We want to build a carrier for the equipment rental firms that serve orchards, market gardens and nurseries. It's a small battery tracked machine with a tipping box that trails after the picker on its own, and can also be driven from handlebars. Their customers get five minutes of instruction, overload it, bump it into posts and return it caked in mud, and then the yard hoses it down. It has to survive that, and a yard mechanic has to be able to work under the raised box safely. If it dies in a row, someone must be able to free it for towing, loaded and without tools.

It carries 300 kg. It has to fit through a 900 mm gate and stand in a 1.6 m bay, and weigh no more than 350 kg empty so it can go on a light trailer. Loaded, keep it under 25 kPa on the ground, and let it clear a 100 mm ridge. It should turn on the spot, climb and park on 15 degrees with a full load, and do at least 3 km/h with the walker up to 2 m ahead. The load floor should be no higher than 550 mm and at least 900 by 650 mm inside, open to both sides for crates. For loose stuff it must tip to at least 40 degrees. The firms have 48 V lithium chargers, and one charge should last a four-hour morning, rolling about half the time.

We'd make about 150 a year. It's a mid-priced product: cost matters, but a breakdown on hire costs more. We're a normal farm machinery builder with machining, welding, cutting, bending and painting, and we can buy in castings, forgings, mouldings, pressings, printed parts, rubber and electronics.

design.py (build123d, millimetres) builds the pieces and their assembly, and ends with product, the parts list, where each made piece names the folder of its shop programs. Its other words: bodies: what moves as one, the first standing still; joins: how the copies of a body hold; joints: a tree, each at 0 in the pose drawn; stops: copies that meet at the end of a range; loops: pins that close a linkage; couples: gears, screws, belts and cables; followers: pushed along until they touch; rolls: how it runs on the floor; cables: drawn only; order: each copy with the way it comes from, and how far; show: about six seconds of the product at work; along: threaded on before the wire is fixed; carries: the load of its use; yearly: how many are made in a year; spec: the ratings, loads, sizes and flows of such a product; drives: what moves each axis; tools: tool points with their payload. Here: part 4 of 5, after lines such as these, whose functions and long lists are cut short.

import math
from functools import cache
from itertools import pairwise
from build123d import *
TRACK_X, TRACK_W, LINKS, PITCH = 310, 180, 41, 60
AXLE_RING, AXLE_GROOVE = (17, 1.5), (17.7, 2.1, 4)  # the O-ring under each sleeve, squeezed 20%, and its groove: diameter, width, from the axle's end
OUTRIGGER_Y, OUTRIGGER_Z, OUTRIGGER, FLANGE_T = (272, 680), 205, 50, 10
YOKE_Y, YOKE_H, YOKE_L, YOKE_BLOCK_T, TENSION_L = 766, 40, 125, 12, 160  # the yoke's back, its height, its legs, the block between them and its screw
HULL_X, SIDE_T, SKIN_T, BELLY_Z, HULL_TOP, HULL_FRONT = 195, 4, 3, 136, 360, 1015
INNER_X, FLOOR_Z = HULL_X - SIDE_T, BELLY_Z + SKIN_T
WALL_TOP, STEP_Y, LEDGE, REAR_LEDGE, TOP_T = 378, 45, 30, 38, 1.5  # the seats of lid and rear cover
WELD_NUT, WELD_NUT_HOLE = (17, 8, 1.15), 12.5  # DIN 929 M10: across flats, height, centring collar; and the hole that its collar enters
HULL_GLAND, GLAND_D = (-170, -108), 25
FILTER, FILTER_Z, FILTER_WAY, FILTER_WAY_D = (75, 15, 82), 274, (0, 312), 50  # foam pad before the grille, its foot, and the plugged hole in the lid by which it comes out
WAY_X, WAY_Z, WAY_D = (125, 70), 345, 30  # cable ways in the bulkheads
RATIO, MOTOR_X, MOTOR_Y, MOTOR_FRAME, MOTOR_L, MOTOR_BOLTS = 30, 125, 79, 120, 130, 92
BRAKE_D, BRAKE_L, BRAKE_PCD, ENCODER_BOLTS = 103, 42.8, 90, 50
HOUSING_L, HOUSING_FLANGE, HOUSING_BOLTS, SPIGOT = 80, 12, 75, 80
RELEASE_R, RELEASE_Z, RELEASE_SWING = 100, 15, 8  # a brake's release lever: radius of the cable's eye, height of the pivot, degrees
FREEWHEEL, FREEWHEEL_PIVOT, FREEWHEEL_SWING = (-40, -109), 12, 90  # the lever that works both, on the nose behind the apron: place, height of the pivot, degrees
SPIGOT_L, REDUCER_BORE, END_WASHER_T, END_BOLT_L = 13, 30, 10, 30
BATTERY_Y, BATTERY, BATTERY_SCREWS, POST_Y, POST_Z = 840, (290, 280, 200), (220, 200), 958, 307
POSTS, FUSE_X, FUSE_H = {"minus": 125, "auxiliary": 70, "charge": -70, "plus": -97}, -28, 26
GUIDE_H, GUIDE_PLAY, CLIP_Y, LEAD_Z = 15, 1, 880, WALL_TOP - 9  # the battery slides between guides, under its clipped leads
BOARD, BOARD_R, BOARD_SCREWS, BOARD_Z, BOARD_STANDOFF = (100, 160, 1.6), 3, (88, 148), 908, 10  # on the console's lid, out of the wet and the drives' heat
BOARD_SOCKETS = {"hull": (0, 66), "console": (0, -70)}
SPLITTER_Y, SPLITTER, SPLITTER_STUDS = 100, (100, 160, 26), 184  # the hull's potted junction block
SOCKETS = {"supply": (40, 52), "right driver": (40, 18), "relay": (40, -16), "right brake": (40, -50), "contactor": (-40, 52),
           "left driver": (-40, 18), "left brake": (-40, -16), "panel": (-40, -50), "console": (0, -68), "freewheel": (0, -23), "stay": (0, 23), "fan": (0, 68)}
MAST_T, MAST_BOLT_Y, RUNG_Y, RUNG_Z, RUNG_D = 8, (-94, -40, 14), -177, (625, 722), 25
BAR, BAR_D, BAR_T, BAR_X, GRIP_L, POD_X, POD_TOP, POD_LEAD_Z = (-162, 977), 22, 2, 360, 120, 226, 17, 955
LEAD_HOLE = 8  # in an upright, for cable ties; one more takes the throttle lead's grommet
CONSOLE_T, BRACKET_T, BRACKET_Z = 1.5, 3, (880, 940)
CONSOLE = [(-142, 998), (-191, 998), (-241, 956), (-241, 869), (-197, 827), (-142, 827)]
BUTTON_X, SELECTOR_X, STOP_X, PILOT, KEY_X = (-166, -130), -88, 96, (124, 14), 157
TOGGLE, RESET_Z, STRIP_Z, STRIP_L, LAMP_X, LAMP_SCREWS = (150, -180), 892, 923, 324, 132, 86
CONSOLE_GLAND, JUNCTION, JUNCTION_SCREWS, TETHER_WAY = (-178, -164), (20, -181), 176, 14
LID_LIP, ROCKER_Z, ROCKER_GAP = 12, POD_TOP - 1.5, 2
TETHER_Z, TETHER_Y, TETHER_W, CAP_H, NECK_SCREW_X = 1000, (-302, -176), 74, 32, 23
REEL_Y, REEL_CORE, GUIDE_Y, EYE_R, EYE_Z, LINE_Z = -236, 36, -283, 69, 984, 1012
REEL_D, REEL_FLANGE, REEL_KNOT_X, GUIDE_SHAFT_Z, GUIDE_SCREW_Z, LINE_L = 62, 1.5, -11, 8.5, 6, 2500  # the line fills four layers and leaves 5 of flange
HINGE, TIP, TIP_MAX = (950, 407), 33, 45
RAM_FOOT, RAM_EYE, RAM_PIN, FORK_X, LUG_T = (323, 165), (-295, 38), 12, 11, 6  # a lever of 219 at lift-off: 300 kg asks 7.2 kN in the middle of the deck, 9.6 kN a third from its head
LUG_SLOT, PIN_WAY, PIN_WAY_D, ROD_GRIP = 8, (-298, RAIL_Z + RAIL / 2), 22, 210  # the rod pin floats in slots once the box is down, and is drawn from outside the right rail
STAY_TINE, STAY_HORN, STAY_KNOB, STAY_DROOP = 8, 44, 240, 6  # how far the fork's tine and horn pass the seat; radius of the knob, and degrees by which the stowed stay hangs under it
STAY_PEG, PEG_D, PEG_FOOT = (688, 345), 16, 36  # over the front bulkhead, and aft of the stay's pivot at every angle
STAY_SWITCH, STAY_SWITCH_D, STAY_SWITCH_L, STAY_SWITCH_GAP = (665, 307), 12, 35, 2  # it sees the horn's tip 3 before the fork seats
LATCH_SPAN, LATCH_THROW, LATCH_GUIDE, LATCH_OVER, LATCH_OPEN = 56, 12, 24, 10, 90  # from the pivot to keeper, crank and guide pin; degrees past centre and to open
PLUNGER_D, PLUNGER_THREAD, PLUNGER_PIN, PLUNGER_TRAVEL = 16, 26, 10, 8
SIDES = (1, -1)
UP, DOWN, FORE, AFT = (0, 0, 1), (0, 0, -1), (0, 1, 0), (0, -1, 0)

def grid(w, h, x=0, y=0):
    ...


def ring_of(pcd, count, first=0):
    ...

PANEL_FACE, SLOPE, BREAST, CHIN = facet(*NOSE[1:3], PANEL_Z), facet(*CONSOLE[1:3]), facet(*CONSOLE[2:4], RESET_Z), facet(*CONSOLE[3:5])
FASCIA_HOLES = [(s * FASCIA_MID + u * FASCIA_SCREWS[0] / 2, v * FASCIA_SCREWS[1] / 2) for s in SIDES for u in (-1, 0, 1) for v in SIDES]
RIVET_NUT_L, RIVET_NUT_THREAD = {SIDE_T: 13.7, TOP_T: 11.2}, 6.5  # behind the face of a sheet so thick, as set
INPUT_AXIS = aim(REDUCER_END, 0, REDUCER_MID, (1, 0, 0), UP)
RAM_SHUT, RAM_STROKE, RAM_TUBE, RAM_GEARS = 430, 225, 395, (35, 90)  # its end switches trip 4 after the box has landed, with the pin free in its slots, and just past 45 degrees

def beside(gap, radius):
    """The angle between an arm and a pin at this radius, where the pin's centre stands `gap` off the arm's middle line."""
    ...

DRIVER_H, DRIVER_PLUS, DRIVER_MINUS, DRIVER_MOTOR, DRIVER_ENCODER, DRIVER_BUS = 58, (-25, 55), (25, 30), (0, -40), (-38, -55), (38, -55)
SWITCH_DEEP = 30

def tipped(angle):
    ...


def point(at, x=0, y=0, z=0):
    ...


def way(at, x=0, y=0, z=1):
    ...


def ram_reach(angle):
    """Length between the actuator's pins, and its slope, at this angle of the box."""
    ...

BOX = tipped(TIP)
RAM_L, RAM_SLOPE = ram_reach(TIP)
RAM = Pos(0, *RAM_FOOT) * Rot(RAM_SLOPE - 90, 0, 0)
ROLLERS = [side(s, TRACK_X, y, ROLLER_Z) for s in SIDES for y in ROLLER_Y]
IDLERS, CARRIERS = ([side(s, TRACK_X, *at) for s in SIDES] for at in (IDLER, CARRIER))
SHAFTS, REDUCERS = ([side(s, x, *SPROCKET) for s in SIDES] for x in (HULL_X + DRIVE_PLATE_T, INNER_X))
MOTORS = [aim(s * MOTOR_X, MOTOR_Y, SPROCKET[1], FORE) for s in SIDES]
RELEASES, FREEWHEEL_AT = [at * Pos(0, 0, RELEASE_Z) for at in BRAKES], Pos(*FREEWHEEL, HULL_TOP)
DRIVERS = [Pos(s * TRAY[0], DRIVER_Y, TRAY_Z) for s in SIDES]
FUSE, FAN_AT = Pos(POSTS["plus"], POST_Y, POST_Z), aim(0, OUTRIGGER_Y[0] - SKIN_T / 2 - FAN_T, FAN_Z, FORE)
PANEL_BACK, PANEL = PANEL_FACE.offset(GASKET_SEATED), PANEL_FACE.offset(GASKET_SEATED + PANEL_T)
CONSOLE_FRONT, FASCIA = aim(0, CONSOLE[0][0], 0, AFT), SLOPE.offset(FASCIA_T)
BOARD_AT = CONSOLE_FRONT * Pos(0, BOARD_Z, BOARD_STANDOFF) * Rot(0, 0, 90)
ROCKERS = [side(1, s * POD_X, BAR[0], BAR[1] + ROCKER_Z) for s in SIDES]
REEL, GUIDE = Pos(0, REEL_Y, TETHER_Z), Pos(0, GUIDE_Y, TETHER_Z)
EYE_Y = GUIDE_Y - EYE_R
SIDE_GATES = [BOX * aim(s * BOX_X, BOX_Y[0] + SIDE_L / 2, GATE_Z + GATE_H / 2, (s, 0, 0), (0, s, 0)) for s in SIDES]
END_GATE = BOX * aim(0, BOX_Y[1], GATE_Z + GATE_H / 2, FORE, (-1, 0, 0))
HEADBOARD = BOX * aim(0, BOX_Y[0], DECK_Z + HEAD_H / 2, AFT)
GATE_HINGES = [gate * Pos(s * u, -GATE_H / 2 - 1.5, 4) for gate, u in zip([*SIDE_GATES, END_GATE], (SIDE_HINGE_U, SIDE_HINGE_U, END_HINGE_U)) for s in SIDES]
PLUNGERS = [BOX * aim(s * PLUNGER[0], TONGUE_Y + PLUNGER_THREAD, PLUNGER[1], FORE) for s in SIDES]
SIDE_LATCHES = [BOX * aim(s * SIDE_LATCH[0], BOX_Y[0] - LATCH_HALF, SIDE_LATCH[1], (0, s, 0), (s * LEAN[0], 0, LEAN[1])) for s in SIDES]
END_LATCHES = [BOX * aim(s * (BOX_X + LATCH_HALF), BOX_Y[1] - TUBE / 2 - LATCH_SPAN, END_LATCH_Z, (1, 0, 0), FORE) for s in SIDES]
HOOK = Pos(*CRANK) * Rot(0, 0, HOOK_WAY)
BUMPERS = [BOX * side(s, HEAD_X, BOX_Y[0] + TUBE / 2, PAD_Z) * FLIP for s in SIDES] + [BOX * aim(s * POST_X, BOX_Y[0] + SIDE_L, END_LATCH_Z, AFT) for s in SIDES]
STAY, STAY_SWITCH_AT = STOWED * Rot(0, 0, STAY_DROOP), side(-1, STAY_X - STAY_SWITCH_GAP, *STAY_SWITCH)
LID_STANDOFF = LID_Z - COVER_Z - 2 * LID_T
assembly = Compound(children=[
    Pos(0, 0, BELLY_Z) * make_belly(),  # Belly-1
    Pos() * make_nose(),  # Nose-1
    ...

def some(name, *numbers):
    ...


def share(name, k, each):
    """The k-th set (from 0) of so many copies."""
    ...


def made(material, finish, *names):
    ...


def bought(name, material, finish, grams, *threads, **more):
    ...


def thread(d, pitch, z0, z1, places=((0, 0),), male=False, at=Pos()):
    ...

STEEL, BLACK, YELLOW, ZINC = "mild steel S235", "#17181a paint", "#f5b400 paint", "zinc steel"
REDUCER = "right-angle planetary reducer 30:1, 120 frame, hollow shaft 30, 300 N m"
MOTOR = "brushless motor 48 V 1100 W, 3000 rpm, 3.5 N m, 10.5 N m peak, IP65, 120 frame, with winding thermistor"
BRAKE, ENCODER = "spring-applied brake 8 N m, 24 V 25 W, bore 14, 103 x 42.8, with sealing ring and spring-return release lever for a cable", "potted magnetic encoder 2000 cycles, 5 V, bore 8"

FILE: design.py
ACTUATOR = f"electric linear actuator 48 V 6 A, 10000 N, 8 mm/s, stroke {RAM_STROKE}, self-locking, IP66, with end switches and a signal contact that closes when it is fully in"
STOP, POD, HINGES = "compact emergency stop 22 mm, red mushroom 38, turn to release, 2 NC, 24 V 3 A", "clamp-on two-way thumb throttle 5 V, sprung to centre, with enable contact, for a 22 mm bar", "weld-on butt hinge 100 x 48 x 4 with loose pin"
REEL_SENSOR, GUIDE_SENSOR = "multi-turn magnetic angle sensor 5 V, 22 mm, 6 mm shaft", "spring-centred Hall angle sensor 5 V, 22 mm, 6 mm shaft"
CASSETTE, INLET_NAME, BREAKER_NAME, TOGGLE_NAME = "spring motor cassette 0.15 N m, 26 turns, strip 8 x 0.25 in a 60 barrel", "capped charge inlet 58 V 20 A, M40", "resettable circuit breaker 24 V 4 A, M12", "toggle switch 24 V 3 A, M6"
SWITCH_THREAD = thread(22, 1.5, 0, -SWITCH_DEEP, male=True)
FREEWHEEL_NAME = "over-centre brake release lever with two Bowden cables, 14 mm pull, and a positive-opening NC switch 24 V 5 A, IP67"
PLUNGER_NAME = "index plunger M16x1.5, pin 10, travel 8, no rest position"
FAN_NAME, BELT_EYE, BEARING_6207 = "axial fan 80 x 80 x 25, 24 V 6 W, 110 m3/h, IP68", "eye bolt M5 x 10 with snap hook 50", "sealed ball bearing 6207 C3, 35 x 72 x 17"
# Screws in tapped holes, rivet nuts and clinch nuts go in with medium threadlocker; free nuts have nylon inserts or are locked against a shoulder.
PIECES = {
    **made(STEEL, BLACK, "Belly", "Nose", "Right side", "Left side", "Rear bulkhead", "Front bulkhead", "Front frame", "Hull top", "Well plate", "Foot block", "Hinge ear", "Tow eye", "Rear cover", "Lid", "Battery cover", "Battery guide", "Vent hood", "Filter ledge",
           "Outrigger flange", "Outrigger", "Tension sleeve", "Frame plate", "Rear web", "Front web", "Scraper", "Guard post", "Idler hub", "Idler disc", "Shaft housing", "Upright", "Mast plate", "Apron", "Handlebar", "Console", "Console bracket", "Console lid",
           "Frame rail", "Cross tube", "Bolt sleeve", "Rear stringer", "Middle stringer", "Front stringer", "Hinge boss", "Rod lug", "Mast shim", "Console shim", "Stay boss"),
    **made(STEEL, YELLOW, "Right guard", "Left guard", "Head rail", "Head post", "Head rib", "Head sheet", "Side rail", "End rail", "Gate post", "Socket post", "Pin post", "Corner pin", "Gate tongue",
           "Gate rib", "Long waist rail", "Short waist rail", "Side sheet", "End sheet", "Rope hook"),
    **made("steel C45", ZINC, "Roller axle", "Idler axle", "Drive shaft", "Sprocket hub", "Hinge shaft"),
    **made("alloy steel 42CrMo4", ZINC, "Foot pin"),  # from bar that is sold quenched and tempered
    **made("structural steel S355", BLACK, "Drive plate", "Stay pivot", "Stay peg", "Service stay"),
    **made("structural steel S355", YELLOW, "Deck"),
    **made("structural steel S355", ZINC, "Yoke block", "Yoke leg"),
    **made("rubber EPDM", "black rubber", "Panel gasket"),  # from self-adhesive sheet
    **made(STEEL, ZINC, "Bearing spacer", "Ring spacer", "End washer", "Line end", "Washer cage"),
    **made("stainless steel 420", "stainless steel", "Roller sleeve", "Idler sleeve"),  # hardened to 50 HRC, and plunge ground without lead
    **made("stainless steel 304", "stainless steel", "Rear panel", "Latch keeper"),
    **made("ductile iron", BLACK, "Road roller"),
    **made("wear steel 450 HB", BLACK, "Sprocket"),
    **made("aluminium 6061-T6", BLACK, "Rung"),
    **made("aluminium 5052-H32", "aluminium", "Electronics plate", "Right fascia", "Left fascia"),
    **made("acetal (POM)", "black plastic", "Carrier roller", "Reel", "Tether handle"),
    **made("PA12", "black plastic", "Tether base", "Guide arm"),
    **made("PA12", "white plastic", "Tether cap"),
    **made("FR4", "green", "Control board"),
    **{name: {"bought": size, **({"finish": "stainless steel"} if "7380" in size else {})} for size, names in {
        "ISO7380 M6x10": ("Guard screw",), "ISO7380 M6x18": ("Cover screw", "Console screw"), "ISO7380 M5x8": ("Console lid screw", "Standoff screw", "Tip fuse screw"), "ISO7380 M4x8": ("Unit screw", "Lamp screw", "Junction screw"),
        "ISO7380 M4x10": ("Panel screw", "Cage screw"), "ISO7380 M5x10": ("Freewheel screw",), "ISO7380 M8x16": ("Battery screw", "Fuse screw"), "ISO2338 8x14": ("Frame dowel",), "ISO10642 M3x16": ("Magnet screw",), "FOOT 12x3": ("Gate bumper",),
        "ISO7040 M6": ("Plate nut",), "ISO7040 M8": ("Deck nut", "Scraper nut"), "ISO7040 M10": ("Mast nut",), "ISO4032 M16": ("Tension nut",), "ISO4035 M16x1.5": ("Plunger nut",),
        "ISO4017 M8x20": ("Scraper bolt",), "ISO4017 M10x30": ("Idler bolt", "Mast bolt"), f"ISO4017 M12x{END_BOLT_L}": ("End bolt",), f"ROD M16x{TENSION_L}": ("Tension screw",),
        "ISO4762 M8x20": ("Motor screw",), "ISO4762 M5x55": ("Brake screw",), "ISO4762 M3x8": ("Encoder screw", "Board screw"), "ISO4762 M10x35": ("Housing screw",), "ISO4762 M10x25": ("Sprocket screw", "Frame bolt"),
        "ISO4026 M3x6": ("Set screw",), "TAPPING 3.5x13": ("Base screw",), "TAPPING 2.9x9.5": ("Cap screw", "Fascia screw"), "TAPPING 2.9x6.5": ("Guide screw",), "ISO4762 M4x30": ("Fan screw",),
        "CLINCH M4": ("Panel clinch nut",), "CLINCH M5": ("Lid clinch nut", "Freewheel clinch nut"), "CLINCH M6": ("Console clinch nut",), "STUD M6x18": ("Plate stud",), "STUD M8x55": ("Deck stud",), "STANDOFF M3x10": ("Board standoff",),
        "DIN6799 9": ("Pin clip",), "DIN6799 12": ("Stay clip",), "ORING {}x{}".format(*AXLE_RING): ("Axle ring",), "BEARING 6204": ("Wheel inner ring", "Wheel outer ring")}.items() for name in names},
    "Shaft inner ring": bought(BEARING_6207, "bearing steel", "steel", 100),
    "Shaft outer ring": bought(BEARING_6207, "bearing steel", "steel", 190),
    "Bore circlip": bought("bore circlip DIN 472 72 x 2.5, groove 75 x 2.65", "spring steel", "blackened spring steel", 20),
    "Hinge circlip": bought("retaining ring DIN 471 for a 20 mm shaft, 1.2 thick", "spring steel", "blackened spring steel", 1.3),
    "Shaft seal": bought("double-lip shaft seal 50 x 72 x 8 AS", "rubber NBR", "black rubber", 32),
    "Wheel seal": bought("double-lip shaft seal 26 x 47 x 7 AS", "rubber NBR", "black rubber", 14),  # packed with grease, in front of a 2RS bearing
    "Idler washer": bought("large washer ISO7093 M10, 30 x 2.5", ZINC, ZINC, 12),
    "Axle bolt": bought("hex flange bolt M10 x 20, class 8.8, zinc plated, DIN 6921", "steel, class 8.8", ZINC, 27.6, thread(10, 1.5, -3, -20, male=True)),
    "Weld nut": bought("hexagon weld nut DIN 929 M10", STEEL, BLACK, 10, thread(10, 1.5, WELD_NUT[2], -WELD_NUT[1])),
    "Lid standoff": bought(f"hexagon standoff M5 x {LID_STANDOFF:g}, female-female, 8 across flats", "brass", "nickel", 5.5, thread(5, 0.8, 0, -LID_STANDOFF)),
    "Air filter": bought("washable air filter pad 75 x 82 x 15, open-cell foam, 30 ppi", "foam", "dark grey rubber", 3),
    "Filter plug": bought(f"flat-head snap-in hole plug with spring fingers, for a {FILTER_WAY_D} mm hole in 1.5 mm sheet", "spring steel", BLACK, 11, flexible=True),
    "Rod pin": bought(f"ball lock pin {RAM_PIN} x {ROD_GRIP}, round handle, hardened, 62 kN double shear", "hardened alloy steel", ZINC, 200),
    "Pin washer": bought("shim washer DIN 988 12 x 18 x 2, stainless", "stainless steel 304", "stainless steel", 2.2),
    "Reducer key": bought("parallel key DIN 6885 A 8 x 7 x 50", "steel C45", "steel", 21),
    "Hub key": bought("parallel key DIN 6885 A 10 x 8 x 40", "steel C45", "steel", 24),
    "Hinge bush": bought("flanged plain bush 20 x 23 x 21.5, flange 30, plastic", "filled pa6 with solid lubricant", "dark grey plastic", 3.8),
    "Grommet": bought("rubber grommet for a 30 mm hole, 30 x 24, 3 mm panel", "rubber", "black rubber", 4, flexible=True),
    **{name: bought(f"closed rubber grommet for a 30 mm hole, 3 mm panel{how}", "rubber", "black rubber", 4.5, flexible=True)
       for name, how in (("Well grommet", ", pierced 8"), ("Actuator grommet", ", pierced 5"), ("Blind grommet", ""))},
    **{name: bought(f"sealed rivet nut M6, head 13 x 2 with its seal, grip {grip}", ZINC, ZINC, grams, thread(6, 1, RIVET_NUT_THREAD - RIVET_NUT_L[t], -RIVET_NUT_L[t]))
       for name, t, grip, grams in (("Rivet nut", SIDE_T, "3-5.5", 4.7), ("Top rivet nut", TOP_T, "0.5-3", 4.3))},
    "Edge rivet nut": bought("sealed rivet nut M6, spacer head 13 x 3.5, grip 3-5.5", ZINC, ZINC, 5.5, thread(6, 1, RIVET_NUT_THREAD - RIVET_NUT_L[SIDE_T], -RIVET_NUT_L[SIDE_T])),
    **{name: bought(f"self-adhesive EPDM foam tape {size}", "foam", "black rubber", grams) for name, size, grams in (
        ("Lid seal", "15 and 20 x 5, 2.5 m", 28), ("Console seal", "9 x 3, 0.4 m", 1.5), ("Step seal", "10 x 5, 0.4 m", 2.5), ("Cover seal", "10 x 3, 0.6 m", 2.5), ("Hatch seal", "10 x 3, 1.1 m", 4))},
    "Throttle grommet": bought(f"rubber sleeve grommet, hole {LEAD_HOLE}, bore 5, for {MAST_T} mm plate", "rubber", "black rubber", 0.5, flexible=True),
    "Console grommet": bought("slim rubber grommet, hole 14, bore 10, for 1.5 mm sheet", "rubber", "black rubber", 0.8, flexible=True),
    "Track": bought(f"rubber track {TRACK_W} x {PITCH} x {LINKS} with steel cords and inserts", "rubber", "#2a2b2e rubber", 13500),
    "Reducer case": bought(REDUCER, "aluminium", "aluminium", 3900, thread(10, 1.5, 0, -20, grid(HOUSING_BOLTS, HOUSING_BOLTS)), thread(8, 1.25, 0, -12, grid(MOTOR_BOLTS, MOTOR_BOLTS), at=INPUT_AXIS)),
    "Reducer output": bought(REDUCER, "steel", "steel", 1900),
    "Reducer input": bought(REDUCER, "steel", "steel", 390),
    "Motor stator": bought(MOTOR, "aluminium and steel", "black paint", 5800, thread(5, 0.8, MOTOR_L, MOTOR_L - 14, ring_of(BRAKE_PCD, 3, 90))),
    "Motor rotor": bought(MOTOR, "steel", "steel", 2600),
    "Brake body": bought(BRAKE, STEEL, ZINC, 1420, thread(3, 0.5, BRAKE_L, BRAKE_L - 8, [(s * ENCODER_BOLTS / 2, 0) for s in SIDES])),
    "Brake rotor": bought(BRAKE, "steel hub, aluminium disc with linings", "black linings", 144),
    "Brake lever": bought(BRAKE, STEEL, ZINC, 105),
    "Freewheel base": bought(FREEWHEEL_NAME, "zinc alloy", "black paint", 150),
    "Freewheel lever": bought(FREEWHEEL_NAME, "zinc alloy", "black paint", 140),
    "Encoder head": bought(ENCODER, "pa6", "black plastic", 30),
    "Encoder magnet": bought(ENCODER, "ferrite on a steel hub", "steel", 10),
    "Actuator barrel": bought(ACTUATOR, "aluminium and steel", "black paint", 3750),
    "Actuator rod": bought(ACTUATOR, "stainless steel", "chrome", 900),
    "Battery": bought("LiFePO4 battery 48 V 50 Ah, 200 A peak, with handles, protection board, thermistor, and charge and auxiliary sockets with self-resetting fuses", "steel case", "dark grey paint", 23000,
                      thread(8, 1.25, 0, 15, grid(*BATTERY_SCREWS)), thread(8, 1.25, POST_Z - FLOOR_Z, POST_Z - FLOOR_Z - 15, [(POSTS["plus"], POST_Y - BATTERY_Y)])),
    "Lead clip": bought("self-adhesive cable clip 9", "pa6", "black plastic", 2.5),
    "Motor driver": bought("brushless motor driver 48 V, 35 A, 90 A peak, RS-485, IP65", "aluminium", "aluminium", 950, thread(5, 0.8, DRIVER_H, DRIVER_H - 10, [DRIVER_PLUS])),
    "Main fuse": bought("terminal fuse 100 A 58 V in its holder", "pa6 and copper", "red plastic", 60),
    "Tip fuse": bought("fuse 15 A 58 V in a sealed stud-mounted holder", "pa6 and copper", "red plastic", 18),
    "Contactor": bought("sealed contactor 48 V 200 A with precharge, coil 24 V 6 W, IP67", "pa6", "black plastic", 420),
    "Converter": bought("DC-DC converter 48 V to 24 V, 6 A, current-limited, with remote on/off, IP67", "aluminium", "aluminium", 280),
    "Tip relay": bought("solid-state reversing relay 48 V 20 A with soft start and a self-resetting current trip for each direction, inputs 24 V 10 mA, a through pair for the actuator's signal, IP67", "pa6", "black plastic", 140),
    "Stay switch": bought("inductive proximity switch M12 x 1, flush, range 6, NPN NC, 24 V 10 mA, IP67", "brass", "nickel", 20, thread(STAY_SWITCH_D, 1, 0, -STAY_SWITCH_L, male=True)),
    "Stay switch nut": bought("panel nut M12 x 1, 17 across flats", "brass", "nickel", 4.5, thread(STAY_SWITCH_D, 1, 0, -4)),

    "Hull junction": bought(f"potted junction block, {len(SOCKETS)} sealed keyed sockets, 24 V 8 A, IP67", "pa6", "grey plastic", 450),
    "Fan frame": bought(FAN_NAME, "pbt, glass-filled", "black plastic", 70),
    "Fan rotor": bought(FAN_NAME, "pbt, glass-filled", "black plastic", 35),
    "Charge inlet": bought(INLET_NAME, "pa6", "black plastic", 75, thread(40, 1.5, 0, -SWITCH_DEEP, male=True)),
    "Inlet nut": bought("panel nut M40 x 1.5", "pa6", "black plastic", 5, thread(40, 1.5, 0, -6)),
    "Breaker": bought(BREAKER_NAME, "pa6", "black plastic", 15, thread(12, 1, 0, -SWITCH_DEEP, male=True)),
    "Breaker nut": bought("panel nut M12 x 1", "brass", "nickel", 2, thread(12, 1, 0, -3)),
    "Battery meter": bought("snap-in battery meter 48 V", "abs", "black plastic", 25),
    "Stop body": bought(STOP, "pa6", "black plastic", 40, SWITCH_THREAD),
    "Stop head": bought(STOP, "pa6", "red plastic", 12),
    "Power button": bought("latching flush push button 22 mm, 2 poles, 24 V 5 A", "stainless steel", "stainless steel", 30, SWITCH_THREAD),
    "Push button": bought("flush push button 22 mm, 24 V 3 A", "stainless steel", "stainless steel", 28, SWITCH_THREAD),
    "Speed selector": bought("selector switch 22 mm, 3 positions, 24 V 3 A", "pa6", "black plastic", 40, SWITCH_THREAD),
    "Key switch": bought("key switch 22 mm, 2 positions, 24 V 10 A", "zinc alloy", "chrome", 55, SWITCH_THREAD),
    "Switch nut": bought("panel nut M22 x 1.5", "brass", "nickel", 5, thread(22, 1.5, 0, -4)),
    "Lamp switch": bought(TOGGLE_NAME, "brass and pa6", "chrome", 5, thread(6, 0.75, 0, 8, male=True)),
    "Lamp switch nut": bought("panel nut M6 x 0.75", "brass", "nickel", 0.7, thread(6, 0.75, 0, -2)),
    "Pilot lamp": bought("LED pilot lamp M8, 24 V 20 mA", "pc", "red plastic", 3, thread(8, 0.75, 0, -18, male=True)),
    "Pilot lamp nut": bought("panel nut M8 x 0.75", "brass", "nickel", 1.1, thread(8, 0.75, 0, -2.5)),
    "Light strip": bought("self-adhesive LED light strip 24 V 2 W, 324 mm", "pc", "light grey plastic", 12),
    "Lamp": bought("LED work lamp 24 V 3 W", "pc", "#b9c9ae plastic", 45, thread(4, 0.7, 0, -9, [(s * LAMP_SCREWS / 2, 0) for s in SIDES])),
    "Junction block": bought("plug-in junction block, 16 keyed sockets, 24 V 8 A", "pa6", "grey plastic", 140, thread(4, 0.7, 0, 9, [(s * JUNCTION_SCREWS / 2, 0) for s in SIDES])),
    "Gland": bought("cable gland M25 x 1.5", "pa6", "#55565e plastic", 18, thread(GLAND_D, 1.5, 0, -10, male=True)),
    "Gland nut": bought("gland lock nut M25 x 1.5", "pa6", "dark grey plastic", 3, thread(GLAND_D, 1.5, 0, -6)),
    "Hand knob": bought("star knob 40, M8x25 stud", "pa6 on a steel stud", "black plastic", 38, thread(8, 1.25, 0, -25, male=True)),
    "Stay knob": bought("star knob 32, M8x20 stud", "pa6 on a steel stud", "black plastic", 28, thread(8, 1.25, 0, -20, male=True)),
    "Grip": bought("handlebar grip 22 x 120", "rubber", "black rubber", 30),
    "Thumb pod": bought(POD, "pa6", "black plastic", 35),
    "Thumb button": bought(POD, "pa6", "#e8d24a plastic", 3),
    "Reel sensor": bought(REEL_SENSOR, "pa6 and brass", "blue plastic", 22, thread(10, 0.75, -3, 2.5, male=True)),
    "Reel sensor shaft": bought(REEL_SENSOR, "stainless steel", "steel", 8),
    "Guide sensor": bought(GUIDE_SENSOR, "pa6 and brass", "black plastic", 18, thread(10, 0.75, -3, 2.5, male=True)),
    "Guide sensor shaft": bought(GUIDE_SENSOR, "stainless steel", "steel", 4),
    "Sensor nut": bought("panel nut M10 x 0.75", "brass", "nickel", 1.5, thread(10, 0.75, 0, -2.4)),
    "Spring case": bought(CASSETTE, "acetal and spring steel", "black plastic", 100),
    "Spring arbor": bought(CASSETTE, "acetal (POM)", "white plastic", 2),
    "Belt eye": bought(BELT_EYE, "stainless steel", "stainless steel", 12, thread(5, 0.8, 0, -10, male=True)),
    "Belt hook": bought(BELT_EYE, "stainless steel", "stainless steel", 12),
    "Tether magnet": bought("neodymium pot magnet 16 x 4.5, countersunk for M3", "neodymium in a steel cup", "nickel", 6),
    "Line buffer": bought("self-adhesive rubber washer 2.5 x 14 x 3", "rubber", "black rubber", 0.6),
    "Buffer": bought("polyurethane buffer 40 x 40, 92 Shore A, 1300 N/mm, M8 tapped", "polyurethane on a steel plate", "black rubber", 80, thread(8, 1.25, 0, -14)),
    "Tube plug": bought("ribbed tube plug 40 x 40", "LDPE", "black plastic", 9),
    "Fixed leaf": bought(HINGES, STEEL, YELLOW, 82),
    "Swing leaf": bought(HINGES, STEEL, YELLOW, 80),
    "Gate pin": bought(HINGES, STEEL, ZINC, 23),
    **{f"{kind} latch{part}": bought(f"weld-on over-centre dropside latch, {lever} lever, 1 kN", STEEL, ZINC, grams)
       for kind, lever in (("Side", "cranked"), ("End", "straight")) for part, grams in ((" base", 24), ("", 45), (" hook", 28))},
    "Plunger body": bought(PLUNGER_NAME, ZINC, ZINC, 38, thread(PLUNGER_D, 1.5, -1, -PLUNGER_THREAD, male=True)),
    "Plunger pin": bought(PLUNGER_NAME, "steel pin, blackened, with a pa6 knob", "black", 38),
    "Latch grip": bought("vinyl grip for a 14 x 4 lever", "PVC", "red plastic", 4.5),
}

JOINS, JOINTS, COUPLES, STOPS_AT, DRIVES, ORDER = [], [], [], [], [], []
BODIES = {"frame": []}


def join(kind, these, those):
    JOINS.extend([a, b, kind] for a in these for b in those)


def put(names, out=None, travel=60):
    return {"put": names if isinstance(names, list) else [names], **({"from": out, "travel": travel} if out else {})}


def lead_out(names, *moves):
    """A step of several straight moves, each (way, distance), from the place outward."""
    return {"put": names if isinstance(names, list) else [names], "path": [[round(v * distance, 2) for v in out] for out, distance in moves]}


def group(name, *steps):
    ORDER.append({"group": name, "steps": list(steps)})


def hinge(name, carrier, at, axis, copies, **more):
    BODIES[name] = copies
    JOINTS.append({"name": name, "type": "hinge", "on": carrier, "moves": name, "at": at, "axis": axis, **more})


RIGHT, LEFT = (1, 0, 0), (-1, 0, 0)
HANDS = [(0, "right", RIGHT, LEFT), (1, "left", LEFT, RIGHT)]  # number, name, outward, inward

# Hull: MIG welded, and coated before its rivet nuts and grommets go in
WALLS, CROSS_WALLS = ["Right side-1", "Left side-1"], ["Rear bulkhead-1", "Front bulkhead-1"]
join("weld", WALLS, ["Belly-1", "Nose-1", *CROSS_WALLS, "Front frame-1", "Hull top-1"])
join("weld", ["Belly-1"], ["Nose-1", *CROSS_WALLS, "Front frame-1", *some("Well plate", 1, 2), *some("Foot block", 1, 2), *some("Battery guide", 1, 2)])
join("weld", ["Left side-1"], ["Stay peg-1"])
join("weld", CROSS_WALLS, some("Well plate", 1, 2))
join("weld", ["Hull top-1"], ["Front bulkhead-1", "Front frame-1"])
join("weld", ["Filter ledge-1"], ["Rear bulkhead-1", *some("Well plate", 1, 2)])
join("press", ["Belly-1"], share("Plate stud", 0, 10))
join("glue", ["Hull top-1"], share("Lead clip", 0, 4))
join("press", ["Nose-1"], share("Panel clinch nut", 0, 8) + some("Freewheel clinch nut", 1, 2))
join("crimp", ["Front frame-1"], some("Rivet nut", *range(11, 17)))
join("crimp", ["Hull top-1"], some("Top rivet nut", 1, 2))
WELL_GROMMETS = [["Actuator grommet-1", *some("Well grommet", 1, 2)], ["Blind grommet-1", *some("Well grommet", 3, 4)]]
LID_NUMBERS = [(5, 6, 7), (8, 9, 10)]
for k, hand, out, inward in HANDS:
    join("weld", [WALLS[k]], share("Hinge ear", k, 1) + share("Tow eye", k, 1) + share("Drive plate", k, 1) + share("Vent hood", k, 1) + share("Weld nut", k, 8))
    join("weld", share("Well plate", k, 1), share("Foot block", k, 1))
    join("crimp", [WALLS[k]], share("Rivet nut", k, 2) + some("Rivet nut", *LID_NUMBERS[k]) + share("Edge rivet nut", k, 4))
    join("snap", [CROSS_WALLS[k]], share("Grommet", k, 4))
    join("snap", share("Well plate", k, 1), WELL_GROMMETS[k])
    group(f"{hand} well plate", put(share("Well plate", k, 1)), put(share("Foot block", k, 1), inward, 10))  # both blocks are welded with a jig pin through their holes
    group(f"{hand} wall", put(WALLS[k]), put(share("Weld nut", k, 8), inward, 10))
PANEL_OUT, PANEL_IN = way(PANEL), way(PANEL, z=-1)
group("nose", put("Nose-1"), put(share("Panel clinch nut", 0, 8), PANEL_IN, 8), put(some("Freewheel clinch nut", 1, 2), DOWN, 8))
ORDER += [put("Belly-1"), put(share("Plate stud", 0, 10), DOWN, 25), put(some("Battery guide", 1, 2), UP, 20), put("@nose", AFT), put(CROSS_WALLS, UP, 260), put("Front frame-1", FORE),
          put("@right well plate", UP, 260), put("@left well plate", UP, 260), put("Filter ledge-1", UP, 120), put("@right wall", RIGHT), put("@left wall", LEFT), put("Hull top-1", UP, 20),
          put(["Hinge ear-1", "Tow eye-1", "Drive plate-1", "Vent hood-1"], RIGHT, 20), put(["Hinge ear-2", "Tow eye-2", "Drive plate-2", "Vent hood-2", "Stay peg-1"], LEFT, 20),
          put(share("Rivet nut", 0, 4) + some("Top rivet nut", 1, 2) + share("Edge rivet nut", 0, 8), UP, 20), *[put(some("Rivet nut", *LID_NUMBERS[k]), out, 20) for k, hand, out, inward in HANDS], put(some("Rivet nut", *range(11, 17)), FORE, 20),
          put(share("Grommet", 0, 8), AFT, 10), put(WELL_GROMMETS[0], RIGHT, 10), put(WELL_GROMMETS[1], LEFT, 10), lead_out(share("Lead clip", 0, 4), (DOWN, 40), (FORE, 160))]

# Undercarriage and drives
for k, hand, out, inward in HANDS:
    def own(name, each=1):
        return share(name, k, each)

    def bearings(n, wheel, shaft, sleeves):
        """What turns with wheel n, and the steps that press in its two 6204 with their spacer and its seals, and then fit its axle with an O-ring and a sleeve at each end."""
        inner, outer, seals, rings = (share(name, n, 2) for name in ("Wheel inner ring", "Wheel outer ring", "Wheel seal", "Axle ring"))
        join("press", wheel, outer + seals)
        return wheel + outer + seals, [put([inner[0], outer[0]], inward, 40), put(share("Bearing spacer", n, 1), out, 75), put([inner[1], outer[1]], out, 40), put(seals[0], inward, 25), put(seals[1], out, 25),
                                       put(shaft, inward, 110), put(rings[0], out, 12), put(rings[1], inward, 12), put(sleeves[0], out, 30), put(sleeves[1], inward, 30)]

    sprocket, track = f"{hand} sprocket", own("Track")[0]
    hinge(sprocket, "frame", point(SHAFTS[k]), LEFT, own("Drive shaft") + own("Reducer output") + own("Shaft inner ring", 2) + own("Reducer key") + own("Hub key") + own("Sprocket hub") + own("Sprocket")
          + own("Sprocket screw", 5) + own("End washer") + own("End bolt"))
    hinge(f"{hand} rotor", "frame", point(MOTORS[k]), FORE, own("Motor rotor") + own("Reducer input") + own("Brake rotor") + own("Encoder magnet"))
    COUPLES.append({"follows": f"{hand} rotor", "drive": sprocket, "ratio": RATIO * out[0], "between": own("Reducer input") + own("Reducer output"), "unit": True})
    # 3.5 and 10.5 N m through 30:1 at 90%; 100 rpm is 3.6 km/h. The brake holds 240 N m, and a full load on 15 degrees asks 70
    DRIVES.append({"joint": sprocket, "by": own("Motor stator") + own("Motor rotor"), "rated": 95, "peak": 280, "speed": 600, "brake": True})
    hinge(f"{hand} brake release", "frame", point(RELEASES[k]), RIGHT, own("Brake lever"))
    COUPLES.append({"follows": f"{hand} brake release", "drive": "freewheel", "ratio": round(RELEASE_SWING / FREEWHEEL_SWING, 4), "cable": True})

    for n in range(4 * k, 4 * k + 4):
        roller = share("Road roller", n, 1)
        turning, steps = bearings(n, roller, share("Roller axle", n, 1), share("Roller sleeve", n, 2))
        hinge(f"roller {n + 1}", "frame", point(ROLLERS[n]), LEFT, turning)
        COUPLES.append({"follows": f"roller {n + 1}", "drive": sprocket, "between": roller + own("Sprocket"), "belt": track})
        group(f"roller {n + 1}", put(roller), *steps)
    turning, steps = bearings(8 + k, own("Idler hub"), own("Idler axle"), own("Idler sleeve", 2))
    hinge(f"{hand} idler", "frame", point(IDLERS[k]), LEFT, turning + own("Idler disc"))
    turning, carrier_steps = bearings(10 + k, own("Carrier roller"), share("Roller axle", 8 + k, 1), share("Roller sleeve", 8 + k, 2))
    hinge(f"{hand} carrier", "frame", point(CARRIERS[k]), LEFT, turning)
    for name, wheel in (("idler", "Idler disc"), ("carrier", "Carrier roller")):
        COUPLES.append({"follows": f"{hand} {name}", "drive": sprocket, "between": own(wheel) + own("Sprocket"), "belt": track})
    join("weld", own("Idler hub"), own("Idler disc"))
    join("weld", own("Yoke block"), own("Yoke leg", 2) + own("Tension screw"))  # and zinc plated as one
    group(f"{hand} idler", put(own("Idler hub")), put(own("Idler disc"), out, 50), *steps)
    group(f"{hand} yoke", put(own("Yoke block")), put(own("Yoke leg", 2), FORE, 20), put(own("Tension screw"), AFT, 20), put(own("Tension nut", 2)[0], AFT, 120), put(f"@{hand} idler", FORE, 130))
    group(f"{hand} carrier", put(own("Carrier roller")), *carrier_steps)

    plates, tubes = own("Frame plate", 2), own("Outrigger", 2)
    join("weld", plates, tubes + own("Rear web") + own("Front web"))
    join("weld", plates[1:], own("Guard post", 4))
    join("weld", tubes[1:], own("Tension sleeve"))
    JOINS += [[a, b, "weld"] for a, b in zip(tubes, own("Outrigger flange", 2))]
    JOINS += [[a, b, "press"] for a, b in zip(own("Outrigger flange", 2), own("Frame dowel", 2))]
    axles = [*range(4 * k + 1, 4 * k + 4), 8 + k]
    group(f"{hand} track frame", put(plates[0]), put(tubes, out, 60), put(own("Tension sleeve"), FORE, 65), put(own("Outrigger flange", 2), inward, 20), put(own("Rear web") + own("Front web"), out, 20),
          put(plates[1], out, 20), put(own("Guard post", 4), out, 20), put(own("Frame dowel", 2), inward, 20),
          put(own("Scraper"), DOWN, 40), put(own("Scraper bolt", 2), inward, 25), put(own("Scraper nut", 2), out, 20),
          put(f"@{hand} yoke", FORE, 310), put(own("Tension nut", 2)[1], AFT, 40),
          put(own("Idler washer", 2)[0], out, 10), put(own("Idler washer", 2)[1], inward, 10), put(own("Idler bolt", 2)[0], out, 30), put(own("Idler bolt", 2)[1], inward, 30),
          put(f"@{hand} carrier", UP, 90), *[put(f"@roller {n + 1}", DOWN, 100) for n in axles[:3]],
          put([f"Axle bolt-{2 * n + 1}" for n in axles], out, 25), put([f"Axle bolt-{2 * n + 2}" for n in axles], inward, 25))

    join("press", own("Motor rotor"), own("Encoder magnet"))
    group(f"{hand} drive", put(own("Reducer case") + own("Reducer output") + own("Reducer input")), put(own("Motor stator") + own("Motor rotor"), FORE, 50), put(own("Motor screw", 4), FORE, 25),
          put(own("Brake body") + own("Brake rotor") + own("Brake lever"), FORE, 50), put(own("Brake screw", 3), FORE, 60), put(own("Encoder magnet"), FORE, 10), put(own("Encoder head"), FORE, 15), put(own("Encoder screw", 2), FORE, 10))
    inner, outer = own("Shaft inner ring", 2), own("Shaft outer ring", 2)
    join("press", own("Drive shaft"), inner)
    join("press", own("Shaft housing"), own("Shaft seal"))
    join("snap", own("Shaft housing"), own("Bore circlip"))
    group(f"{hand} shaft", put(own("Drive shaft")), put([inner[0], outer[0]], inward, 130), put(own("Ring spacer"), out, 100), put([inner[1], outer[1]], out, 80), put(own("Reducer key"), FORE, 10), put(own("Shaft housing"), inward, 190),
          put(own("Bore circlip"), out, 65), put(own("Shaft seal"), out, 60), put(own("Hub key"), FORE, 10))
    ORDER += [put(f"@{hand} track frame", out, 30), put(own("Frame bolt", 8), out, 200),
              lead_out(f"@{hand} drive", (inward, 40), (UP, 260)), put(f"@{hand} shaft", out, 320), put(own("Housing screw", 4), out, 40),
              put(own("Sprocket hub"), out, 140), put(own("Sprocket"), out, 110), put(own("Sprocket screw", 5), out, 35), put(own("End washer"), out, 10), put(own("End bolt"), out, END_BOLT_L + 10),
              put(f"@roller {4 * k + 1}", DOWN, 100), put(f"Axle bolt-{8 * k + 1}", out, 25), put(f"Axle bolt-{8 * k + 2}", inward, 25),
              {"put": [track], "in_place": "wound"},  # endless: it slides over the wheels with the idler run back, and circulates with them
              put(f"{hand.title()} guard-1", out, 30), put(own("Guard screw", 4), out, 15)]

# Actuator and electrics in the hull
join("snap", ["Foot pin-1"], ["Pin clip-1"])
join("snap", ["Rear panel-1"], ["Battery meter-1"])
join("glue", ["Rear panel-1"], ["Panel gasket-1"])
group("rear panel", put("Rear panel-1"), put("Panel gasket-1", PANEL_IN, 10), put(["Stop body-1", "Stop head-1"], PANEL_OUT, 35), put(["Charge inlet-1", "Breaker-1", "Battery meter-1", "Power button-1"], PANEL_OUT, 35),
      put(["Inlet nut-1", "Breaker nut-1", *some("Switch nut", 1, 2)], PANEL_IN, 35))
for (k, hand, out, inward), units, screws in zip(HANDS, (["Converter-1", "Tip relay-1"], ["Contactor-1"]), (range(11, 15), (9, 10))):
    group(f"{hand} electronics", put(share("Electronics plate", k, 1)), put(share("Motor driver", k, 1) + units, UP, 30), put(share("Unit screw", k, 4) + some("Unit screw", *screws), UP, 12),
          *[put("Tip fuse-1", UP, 10), put("Tip fuse screw-1", UP, 15)] * ("Tip relay-1" in units))
    ORDER += [lead_out(f"@{hand} electronics", (UP, 16), (inward, 10), (UP, 250)), put(share("Plate nut", k, 4), UP, 240)]
hinge("fan", "frame", point(FAN_AT), FORE, ["Fan rotor-1"])
join("rests", ["Filter ledge-1"], ["Air filter-1"])
# To push or tow a dead carrier, the freewheel lever is raised past centre, with about 20 N. Its cables release both brakes, and its switch opens the stop chain, so nothing drives until it lies flat again
hinge("freewheel", "frame", point(FREEWHEEL_AT, z=FREEWHEEL_PIVOT), AFT, ["Freewheel lever-1"], range=[0, FREEWHEEL_SWING], holds_by=["Freewheel base-1", "Freewheel lever-1"])
STOPS_AT += [{"joint": "freewheel", "at": a, "between": ["Freewheel lever-1", "Freewheel base-1"]} for a in (0, FREEWHEEL_SWING)]
ORDER += [put("Hull junction-1", UP, 240), put(some("Plate nut", 9, 10), UP, 240), put(["Fan frame-1", "Fan rotor-1"], UP, 130), put(share("Fan screw", 0, 4), AFT, 35),
          lead_out(["Actuator barrel-1", "Actuator rod-1"], (FORE, 20), (UP, 260)), lead_out("Foot pin-1", (RIGHT, 88), (UP, 240)), put("Pin clip-1", UP, 14), put("Air filter-1", UP, 120),
          lead_out("Stay switch-1", (RIGHT, 40), (UP, 100)), put("Stay switch nut-1", LEFT, 12), put(["Freewheel base-1", "Freewheel lever-1"], UP, 30), put(some("Freewheel screw", 1, 2), UP, 30),
          put("@rear panel", PANEL_OUT, 40), put(share("Panel screw", 0, 8), PANEL_OUT, 12)]

# Tether unit, console and mast
LINE_A_DEGREE = round(math.pi * (REEL_CORE + 8) / 360, 2)  # the mean of its layers
hinge("reel", "frame", point(REEL), DOWN, ["Reel-1", "Reel sensor shaft-1", "Set screw-1", "Spring arbor-1"], range=[0, math.floor(LINE_L / LINE_A_DEGREE)], holds_by="hand")
hinge("guide", "frame", point(GUIDE), UP, ["Guide arm-1", "Guide sensor shaft-1", "Guide screw-1"], range=[-60, 60], holds_by="hand")
BODIES["handle"] = ["Tether handle-1", "Belt eye-1", "Belt hook-1", "Tether magnet-1", "Magnet screw-1", "Line end-1", "Line buffer-1"]
join("linked", ["Belt eye-1"], ["Belt hook-1"])
join("magnet", ["Tether magnet-1"], ["Line end-1"])
join("glue", ["Line end-1"], ["Line buffer-1"])
group("handle", put("Tether handle-1"), put("Tether magnet-1", UP, 20), put("Magnet screw-1", UP, 30), put(["Belt eye-1", "Belt hook-1"], DOWN, 15), put("Line end-1", UP, 20), put("Line buffer-1", UP, 10))
JOINTS.append({"name": "tether", "type": "cord", "on": "guide", "moves": "handle", "at": (0, EYE_Y, EYE_Z), "axis": DOWN, "range": [0, LINE_L], "holds_by": "hand"})
COUPLES.append({"follows": "tether", "drive": "reel", "ratio": LINE_A_DEGREE, "drum": "Reel-1"})
STOPS_AT += [{"joint": "guide", "at": a, "between": ["Guide arm-1", "Tether cap-1"]} for a in (-60, 60)]
join("press", ["Reel sensor shaft-1"], ["Spring arbor-1"])  # a push fit on the shaft's flat
group("tether unit", put("Tether base-1"), put(["Reel sensor-1", "Reel sensor shaft-1"], DOWN, 80), put(["Guide sensor-1", "Guide sensor shaft-1"], DOWN, 50), put(some("Sensor nut", 1, 2), UP, 30),
      put("Guide arm-1", UP, 25), put("Reel-1", UP, 30), put(["Set screw-1", "Guide screw-1"], RIGHT, 30), put(["Spring case-1", "Spring arbor-1"], UP, 12), put("Tether cap-1", UP, 35), put(some("Cap screw", 1, 2), DOWN, 12))
SLOPE_OUT, SLOPE_IN = way(SLOPE), way(SLOPE, z=-1)
join("weld", ["Console-1"], some("Console bracket", 1, 2))
join("snap", ["Console-1"], ["Console grommet-1"])
join("glue", ["Console-1"], ["Light strip-1"])
for k, hand, out, inward in HANDS:
    join("press", share("Console bracket", k, 1), share("Console clinch nut", k, 2) + share("Lid clinch nut", k, 2))
    group(f"{hand} bracket", put(share("Console bracket", k, 1)), put(share("Console clinch nut", k, 2), inward, 8), put(share("Lid clinch nut", k, 2), AFT, 8))
group("console", put("Console-1"), put("@right bracket", RIGHT, 40), put("@left bracket", LEFT, 40),
      put(some("Lamp", 1, 2), way(CHIN, z=-1), 10), put(share("Lamp screw", 0, 4), way(CHIN), 12), put("Console grommet-1", SLOPE_OUT, 10), put("@tether unit", SLOPE_OUT, 30), put(some("Base screw", 1, 2), SLOPE_IN, 18),
      put(["Right fascia-1", "Left fascia-1"], SLOPE_OUT, 10), put(share("Fascia screw", 0, len(FASCIA_HOLES)), SLOPE_OUT, 12),
      put(["Stop body-2", "Stop head-2"], SLOPE_OUT, 35), put([*some("Push button", 2, 3), "Speed selector-1", "Key switch-1", "Pilot lamp-1"], SLOPE_OUT, 35), lead_out([*some("Switch nut", 4, 5, 6, 7, 8), "Pilot lamp nut-1"], (SLOPE_IN, 29), (FORE, 90)),
      put(["Push button-1", "Light strip-1"], AFT, 35), put("Switch nut-3", FORE, 35), put("Lamp switch-1", DOWN, 22), put("Lamp switch nut-1", UP, 22),
      put("Junction block-1", FORE, 50), put(some("Junction screw", 1, 2), DOWN, 12), put("Gland-2", DOWN, 15), put("Gland nut-2", UP, 15))
join("press", ["Console lid-1"], share("Board standoff", 0, 4))
join("glue", ["Console lid-1"], ["Console seal-1"])
group("console lid", put("Console lid-1"), put(share("Board standoff", 0, 4), FORE, 15), put("Console seal-1", UP, 10), put("Control board-1", AFT, 20), put(share("Board screw", 0, 4), AFT, 12))
POD_CORNER = (7, ROCKER_Z - POD_TOP + 3)  # the middle of the rounded edge that the rocker meets, ahead of its pivot and below it
ROCK = round(beside(ROCKER_GAP - POD_CORNER[1], math.hypot(*POD_CORNER)) + math.degrees(math.atan2(*POD_CORNER[::-1])), 1)
join("weld", some("Upright", 1, 2), ["Mast plate-1", "Apron-1", "Handlebar-1"])
for k, hand, out, inward in HANDS:
    join("snap", share("Upright", k, 1), share("Throttle grommet", k, 1))
    join("clamp", ["Handlebar-1"], share("Thumb pod", k, 1))  # by the pod's own screw, across a slit that isn't drawn
    join("glue", ["Handlebar-1"], share("Grip", k, 1))
    hinge(f"{hand} throttle", "frame", point(ROCKERS[k]), LEFT, share("Thumb button", k, 1), range=[-ROCK, ROCK], holds_by="hand")
    STOPS_AT += [{"joint": f"{hand} throttle", "at": a, "between": [f"Thumb button-{k + 1}", f"Thumb pod-{k + 1}"]} for a in (-ROCK, ROCK)]
group("mast", put("Upright-1"), put(["Mast plate-1", "Apron-1"], LEFT, 20), put("Upright-2", LEFT, 20), put("Handlebar-1", RIGHT, 580),
      put(some("Rung", 1, 2), AFT, 50), put(some("Hand knob", 1, 2), RIGHT, 30), put(some("Hand knob", 3, 4), LEFT, 30))
ORDER += [put("Gland-1", UP, 15), lead_out("Gland nut-1", (DOWN, 8), (RIGHT, 35), (FORE, 50), (UP, 60)), put("@mast", UP, 60), put(some("Mast shim", 1, 2), UP, 45), put(share("Mast bolt", 0, 3), RIGHT, 30), put(share("Mast bolt", 1, 3), LEFT, 30),
          *[lead_out(share("Mast nut", k, 3), (inward, 40), (FORE, 30), (UP, 80)) for k, hand, out, inward in HANDS],
          put("@console", AFT, 120), put(some("Console shim", 1, 2), AFT, 120), put(some("Console screw", 1, 2), RIGHT, 20), put(some("Console screw", 3, 4), LEFT, 20), put("@console lid", FORE, 25), put(share("Console lid screw", 0, 4), FORE, 12),
          put("Throttle grommet-1", RIGHT, 15), put("Throttle grommet-2", LEFT, 15), put(["Thumb pod-1", "Thumb button-1"], RIGHT, 160), put(["Thumb pod-2", "Thumb button-2"], LEFT, 160), put("Grip-1", RIGHT, 130), put("Grip-2", LEFT, 130),
          put("@handle", DOWN, 30)]

# Tipping frame and box: MIG welded, the sheets stitched
BOX_UP, BOX_DOWN, BOX_FORE, BOX_AFT = (way(BOX, *v) for v in (UP, DOWN, FORE, AFT))
RAILS, CROSSES, STRINGERS = some("Frame rail", 1, 2), share("Cross tube", 0, 4), [some(f"{n} stringer", 1, 2) for n in ("Rear", "Middle", "Front")]
join("weld", RAILS, CROSSES)
join("weld", ["Cross tube-3"], some("Rod lug", 1, 2))
for n, cross in enumerate(CROSSES):
    join("weld", [cross], share("Bolt sleeve", n, 2))
join("weld", [RAILS[1]], ["Stay pivot-1", "Stay boss-1"])
join("snap", ["Stay pivot-1"], ["Stay clip-1"])
join("snap", ["Rod pin-1"], ["Pin washer-1"])
join("snap", ["Hinge shaft-1"], some("Hinge circlip", 1, 2))
for n, pair in enumerate(STRINGERS):
    join("weld", CROSSES[n:n + 2], pair)
for k, hand, out, inward in HANDS:
    join("weld", [RAILS[k]], share("Hinge boss", k, 1))
    join("press", share("Hinge boss", k, 1), share("Hinge bush", k, 1))
    join("press", [RAILS[k]], some("Tube plug", k + 1, k + 3))
group("tipping frame", put(RAILS[0]), put(CROSSES, LEFT, 20), put(RAILS[1], LEFT, 20), put(sum(STRINGERS, []) + share("Bolt sleeve", 0, 8), BOX_UP, 50), put(some("Hinge boss", 1, 2) + some("Rod lug", 1, 2), BOX_DOWN, 45),
      put(["Stay pivot-1", "Stay boss-1"], LEFT, 50), put("Service stay-1", LEFT, 15), put("Stay clip-1", BOX_DOWN, 20), put("Stay knob-1", LEFT, 25),
      put("Hinge bush-1", RIGHT, 25), put("Hinge bush-2", LEFT, 25), put(some("Tube plug", 1, 2), BOX_AFT, 20), put(some("Tube plug", 3, 4), BOX_FORE, 20))


def gate(name, at, rails, posts, ribs, sheet, hooks=(), waists=(), studs=()):
    """Welds up one wall of the box, and gives its copies. studs: (a keeper, pin or tongue, its tube, the way it comes from)."""
    out = way(at)
    join("weld", rails, posts + ribs)
    join("weld", sheet, rails + posts + ribs)
    join("weld", rails[1:], hooks)
    for waist, *ends in waists:
        join("weld", [waist], ends)
    JOINS.extend([stud, post, "weld"] for stud, post, _ in studs)
    extras = [w[0] for w in waists] + [*hooks]
    group(name, put(rails[0]), put(posts + ribs, out, 30), put(rails[1], out, 30), *[put([w[0] for w in waists], out, 30)] * bool(waists), put(sheet, way(at, z=-1), 10),
          *[put([*hooks], out, 30)] * bool(hooks), *[put(stud, v, 45) for stud, _, v in studs])
    return rails + posts + ribs + sheet + extras + [s[0] for s in studs]


HEAD = gate("headboard", HEADBOARD, some("Head rail", 1, 2), some("Head post", 1, 2), ["Head rib-1"], ["Head sheet-1"], some("Rope hook", 9, 10),
            studs=[(f"Latch keeper-{n}", f"Head post-{n}", BOX_AFT) for n in (1, 2)])
join("weld", ["Deck-1"], ["Head rail-1", *share("Fixed leaf", 0, 6)])
join("press", ["Deck-1"], share("Deck stud", 0, 8))
BODIES["box"] = (RAILS + CROSSES + sum(STRINGERS, []) + HEAD + ["Deck-1", "Rod pin-1", "Pin washer-1", "Washer cage-1", *some("Cage screw", 1, 2), "Stay clip-1", "Stay pivot-1", "Stay boss-1", "Stay knob-1"] + share("Tube plug", 0, 4)
                 + [c for n in ("Bolt sleeve", "Deck stud") for c in share(n, 0, 8)] + [c for n in ("Deck nut", "Fixed leaf", "Gate pin") for c in share(n, 0, 6)]
                 + [c for n in ("Hinge boss", "Hinge bush", "Rod lug", "Buffer", "Gate bumper") for c in some(n, 1, 2)])
JOINTS.append({"name": "tip", "type": "hinge", "on": "frame", "moves": "box", "at": (0, *HINGE), "axis": LEFT, "range": [-TIP, TIP_MAX - TIP]})
STOPS_AT.append({"joint": "tip", "at": -TIP, "between": ["Buffer-1", "Lid-1"]})
RAM_IN, RAM_OUT = (round(ram_reach(a)[0] - RAM_L, 2) for a in (0, TIP_MAX))
hinge("actuator swing", "frame", point(RAM), RIGHT, ["Actuator barrel-1"])
BODIES["rod"] = ["Actuator rod-1"]
JOINTS.append({"name": "lift", "type": "slide", "on": "actuator swing", "moves": "rod", "at": point(RAM), "axis": way(RAM), "range": [RAM_IN, RAM_OUT]})
DRIVES.append({"joint": "lift", "by": ["Actuator barrel-1", "Actuator rod-1"], "rated": 10000, "peak": 10000, "speed": 8, "brake": True})

_, PEG_Y, PEG_Z = Vector(0, *STAY_PEG) - Vector(point(tipped(TIP_MAX), 0, *PIN_WAY))
STAY_SWING = round(180 + TIP_MAX - STAY_DROOP + math.degrees(math.atan2(PEG_Z, PEG_Y)), 1)
hinge("stay", "box", point(STAY), RIGHT, ["Service stay-1"], range=[0, STAY_SWING], holds_by=["Stay knob-1", "Service stay-1"], after={"lift": RAM_OUT})
STOPS_AT += [{"joint": "stay", "at": a, "between": ["Service stay-1", copy]} for a, copy in ((0, "Stay knob-1"), (STAY_SWING, "Stay peg-1"))]

FOLLOWERS, LATCH_STEPS, HINGE_STEPS = [], [], []
END_GATE_FREE = {"lift": RAM_IN, "right end latch": LATCH_OPEN, "left end latch": LATCH_OPEN}
# The gates are lowered and raised by hand, and hang by their own weight. Each latch draws its gate in against a bumper, which holds it past centre. The end gate opens first and shuts last
for k, hand, out, inward in HANDS:
    front, rear, ribs = f"Socket post-{k + 1}", f"Gate post-{k + 1}", share("Gate rib", k, 3)
    posts, plunger = [front, rear][::out[0]], [f"Plunger {part}-{k + 1}" for part in ("body", "pin", "nut")]
    (long_a, long_b), (short_a, short_b) = share("Long waist rail", k, 2), share("Short waist rail", k, 2)
    copies = gate(f"{hand} gate", SIDE_GATES[k], share("Side rail", k, 2), posts, ribs, share("Side sheet", k, 1), share("Rope hook", k, 4),
                  [(long_a, *ribs[1:]), (long_b, *ribs[:2]), (short_a, ribs[2], posts[0]), (short_b, ribs[0], posts[1])], [(f"Gate tongue-{k + 1}", f"Side rail-{2 * k + 2}", inward)])
    copies += [f"Side latch base-{k + 1}", f"End latch base-{k + 1}", f"Gate bumper-{k + 3}", *share("Swing leaf", k, 2), *plunger[::2]]
    hinge(f"{hand} gate", "box", point(GATE_HINGES[2 * k]), way(SIDE_GATES[k], 1, 0, 0), copies, range=[0, 180], holds_by="hand",
          after={**END_GATE_FREE, "end gate": 180, f"{hand} side latch": LATCH_OPEN, f"{hand} plunger": PLUNGER_TRAVEL})
    BODIES[f"{hand} plunger"] = plunger[1:2]  # drawn back by hand against its own spring
    JOINTS.append({"name": f"{hand} plunger", "type": "slide", "on": f"{hand} gate", "moves": f"{hand} plunger", "at": point(PLUNGERS[k]), "axis": BOX_FORE, "range": [0, PLUNGER_TRAVEL], "holds_by": plunger[:2]})
    group(f"{hand} plunger", put(plunger[:2]), put(plunger[2], BOX_AFT, 30))
    LATCH_STEPS.append(put(f"@{hand} plunger", BOX_FORE, 25))
    JOINS += [[f"Head post-{k + 1}", f"Gate bumper-{k + 1}", "glue"], [front, f"Gate bumper-{k + 3}", "glue"]]
    for kind, at, seat, keeper, stands, grip in (("side", SIDE_LATCHES[k], rear, k + 1, BOX_AFT, share("Latch grip", k, 1)), ("end", END_LATCHES[k], (short_a, short_b)[k], k + 3, out, [])):
        name = f"{hand} {kind} latch"
        base, lever, hook = (f"{kind.title()} latch{part}-{k + 1}" for part in (" base", "", " hook"))
        hinge(name, f"{hand} gate", point(at), way(at), [lever, *grip], range=[0, LATCH_OPEN], holds_by=[hook, f"Latch keeper-{keeper}"])
        hinge(f"{name} hook", name, point(at * HOOK), way(at), [hook])
        FOLLOWERS.append({"joint": f"{name} hook", "between": [hook, base], "pushed": True})
        STOPS_AT += [{"joint": name, "at": a, "between": [lever, base]} for a in (0, LATCH_OPEN)]
        join("weld", [seat], [base])
        join("glue", [lever], grip)
        LATCH_STEPS += [lead_out([base, lever, hook], (way(at * HOOK, 0, 1, 0), 22), (stands, 20)), *[put(grip, BOX_DOWN, 45)] * len(grip)]
copies = gate("end gate", END_GATE, some("End rail", 1, 2), some("Pin post", 1, 2), ["Gate rib-7"], ["End sheet-1"],
              studs=[stud for k, hand, out, inward in HANDS for stud in ((f"Latch keeper-{k + 3}", f"Pin post-{k + 1}", out), (f"Corner pin-{k + 1}", f"Pin post-{k + 1}", BOX_FORE))])
hinge("end gate", "box", point(GATE_HINGES[4]), way(END_GATE, 1, 0, 0), copies + share("Swing leaf", 2, 2), range=[0, 180], holds_by="hand", after=END_GATE_FREE)
for k, (name, at, rail) in enumerate((("right gate", SIDE_GATES[0], "Side rail-1"), ("left gate", SIDE_GATES[1], "Side rail-3"), ("end gate", END_GATE, "End rail-1"))):
    join("weld", [rail], share("Swing leaf", k, 2))
    STOPS_AT.append({"joint": name, "at": 180, "between": [f"Swing leaf-{2 * k + 1}", f"Fixed leaf-{2 * k + 1}"]})
    HINGE_STEPS.append([put([f"Fixed leaf-{n}", f"Swing leaf-{n}", f"Gate pin-{n}"], way(at), 20) for n in (2 * k + 1, 2 * k + 2)])
BUMPER_STEPS = [put(f"Gate bumper-{n + 1}", way(at, z=-1), 10) for n, at in enumerate(BUMPERS)]
group("box", put("Deck-1"), put(share("Deck stud", 0, 8), BOX_UP, 60), put("@headboard", BOX_UP, 20), *BUMPER_STEPS[:2], *HINGE_STEPS[0], put("@right gate", BOX_UP, 300), *HINGE_STEPS[1], put("@left gate", BOX_UP, 300),
      *BUMPER_STEPS[2:], put("@end gate", BOX_FORE, 30), *HINGE_STEPS[2], *LATCH_STEPS)
ORDER += [put("@tipping frame", BOX_UP, 80), put("Hinge shaft-1", RIGHT, 430), put("Hinge circlip-1", RIGHT, 10), put("Hinge circlip-2", LEFT, 10), put("Rod pin-1", RIGHT, 260),
          put("Pin washer-1", LEFT, 15), put("Washer cage-1", LEFT, 15), put(some("Cage screw", 1, 2), LEFT, 14), put("@box", BOX_UP, 80), put(share("Deck nut", 0, 6) + some("Buffer", 1, 2), BOX_DOWN, 16)]

# Battery and covers go in last, as they come out for service: the battery slides out by the front; with the box on its stay, the lid comes off aft and sideways, then the rear cover.
# For a repair with no power, the rod pin is drawn 45 from the right, which leaves its washer in the cage, and the emptied box is lifted by hand; the unclamped stay finds its peg by itself. The air filter comes out through its plug.
group("battery", put("Battery-1"), put("Main fuse-1", UP, 10), put("Fuse screw-1", UP, 20))
join("snap", ["Lid-1"], ["Filter plug-1"])
for name, cover, seals, steps in (("rear cover", "Rear cover-1", {"Cover seal-1": DOWN, "Step seal-1": UP}, [put(some("Lid standoff", 1, 2), UP, 10), put(some("Standoff screw", 1, 3), DOWN, 12)]),
                                  ("lid", "Lid-1", {"Lid seal-1": DOWN}, [put("Filter plug-1", UP, 10)]), ("battery cover", "Battery cover-1", {"Hatch seal-1": AFT}, [])):
    join("glue", [cover], seals)
    group(name, put(cover), *[put(seal, out, 60) for seal, out in seals.items()], *steps)
ORDER += [put("@battery", FORE, 330), put(share("Battery screw", 0, 4), DOWN, 20), put("@battery cover", FORE, 30), put(some("Cover screw", *range(11, 17)), FORE, 25),
          put("@rear cover", UP, 30), put(share("Cover screw", 0, 4), UP, 25), lead_out("@lid", (UP, 145), (AFT, 160), (RIGHT, 620)),
          *[put(some("Cover screw", *LID_NUMBERS[k]), out, 25) for k, hand, out, inward in HANDS],
          *[lead_out([f"Cover screw-{17 + k}", *some("Cover screw", *range(19 + 4 * k, 23 + 4 * k)), f"Standoff screw-{2 * k + 2}"], (UP, 25), (out, 400)) for k, hand, out, inward in HANDS]]

def lead(d, *corners, finish="black rubber", first="frame", last="frame", bend=3.5):
    """A cable from corner to corner, bent to a radius of so many diameters; `first` and `last` are the bodies that it starts and ends on."""
    corners = [Vector(c) for c in corners]
    ways = [(b - a).normalized() for a, b in pairwise(corners)]
    through = [(corners[0], ways[0])]
    for corner, a, b in zip(corners[1:], ways, ways[1:]):
        cut = max(bend * d * math.tan(math.radians(a.get_angle(b)) / 2), d)
        through += [(corner - a * cut, a), (corner + b * cut, b)]
    through.append((corners[-1], ways[-1]))
    bodies = [first, *["frame"] * (len(through) - 2), last]
    return {"d": d, "finish": finish, "through": [[body, [round(v, 1) for v in p], [round(v, 3) for v in w]] for body, (p, w) in zip(bodies, through)]}


def rise(p, z):
    """From a terminal straight up to height z."""
    return [p, (p[0], p[1], z)]


def fall(p, z):
    return rise(p, z)[::-1]


def socket(name):
    return SOCKETS[name][0], SPLITTER_Y + SOCKETS[name][1], FLOOR_Z + SPLITTER[2]


def board_socket(name, out=0):
    return point(BOARD_AT, *BOARD_SOCKETS[name], BOARD[2] + out)


def driver(k, terminal):
    return point(DRIVERS[k], *terminal, DRIVER_H)


def through_bulkhead(s, u, v):
    """Forward through the inner hole of the rear bulkhead, u outward and v up from its middle."""
    return [(s * (WAY_X[1] + u), OUTRIGGER_Y[0] + y, WAY_Z + v) for y in (-42, 42)]


def behind(face, at, deep, lead_in=18):
    return [point(face, *at, -deep - lead_in), point(face, *at, -deep)]


def pole(x, z=POST_Z):
    """From a terminal of the battery up to its clip, and down behind the pack to a hole of the front bulkhead."""
    return [*rise((x, POST_Y, z), LEAD_Z), (x, OUTRIGGER_Y[1] + 58, LEAD_Z), (x, OUTRIGGER_Y[1] + 20, WAY_Z)]


PANEL_DEEP, JUNCTION_Z, RED = SWITCH_DEEP, CONSOLE[-1][1] + CONSOLE_T + 20, "red rubber"
CONSOLE_ENDS = [behind(FASCIA, (x, 0), SWITCH_DEEP) for x in (*BUTTON_X, SELECTOR_X)] + [
    [(-170, BAR[0], POD_LEAD_Z), (11 - POD_X, BAR[0], POD_LEAD_Z)], behind(CHIN, (-LAMP_X, 0), 12 + CONSOLE_T), behind(BREAST, (0, 0), SWITCH_DEEP),
    [point(SLOPE, -2, 0, -20), point(SLOPE, -2, 0, 14)], [point(SLOPE, 2, 0, -20), point(SLOPE, 2, 0, 6), (2, REEL_Y - 4, 970), *fall((0, GUIDE_Y, TETHER_Z - 18), 972)],
    behind(BREAST, (40, STRIP_Z - RESET_Z), 0), behind(CHIN, (LAMP_X, 0), 12 + CONSOLE_T), behind(FASCIA, (STOP_X, 0), SWITCH_DEEP), behind(FASCIA, PILOT, 18), behind(FASCIA, (KEY_X, 0), SWITCH_DEEP),
    fall((*TOGGLE, CONSOLE[0][1] - CONSOLE_T - 9), 960), [(170, BAR[0], POD_LEAD_Z), (POD_X - 11, BAR[0], POD_LEAD_Z)]]
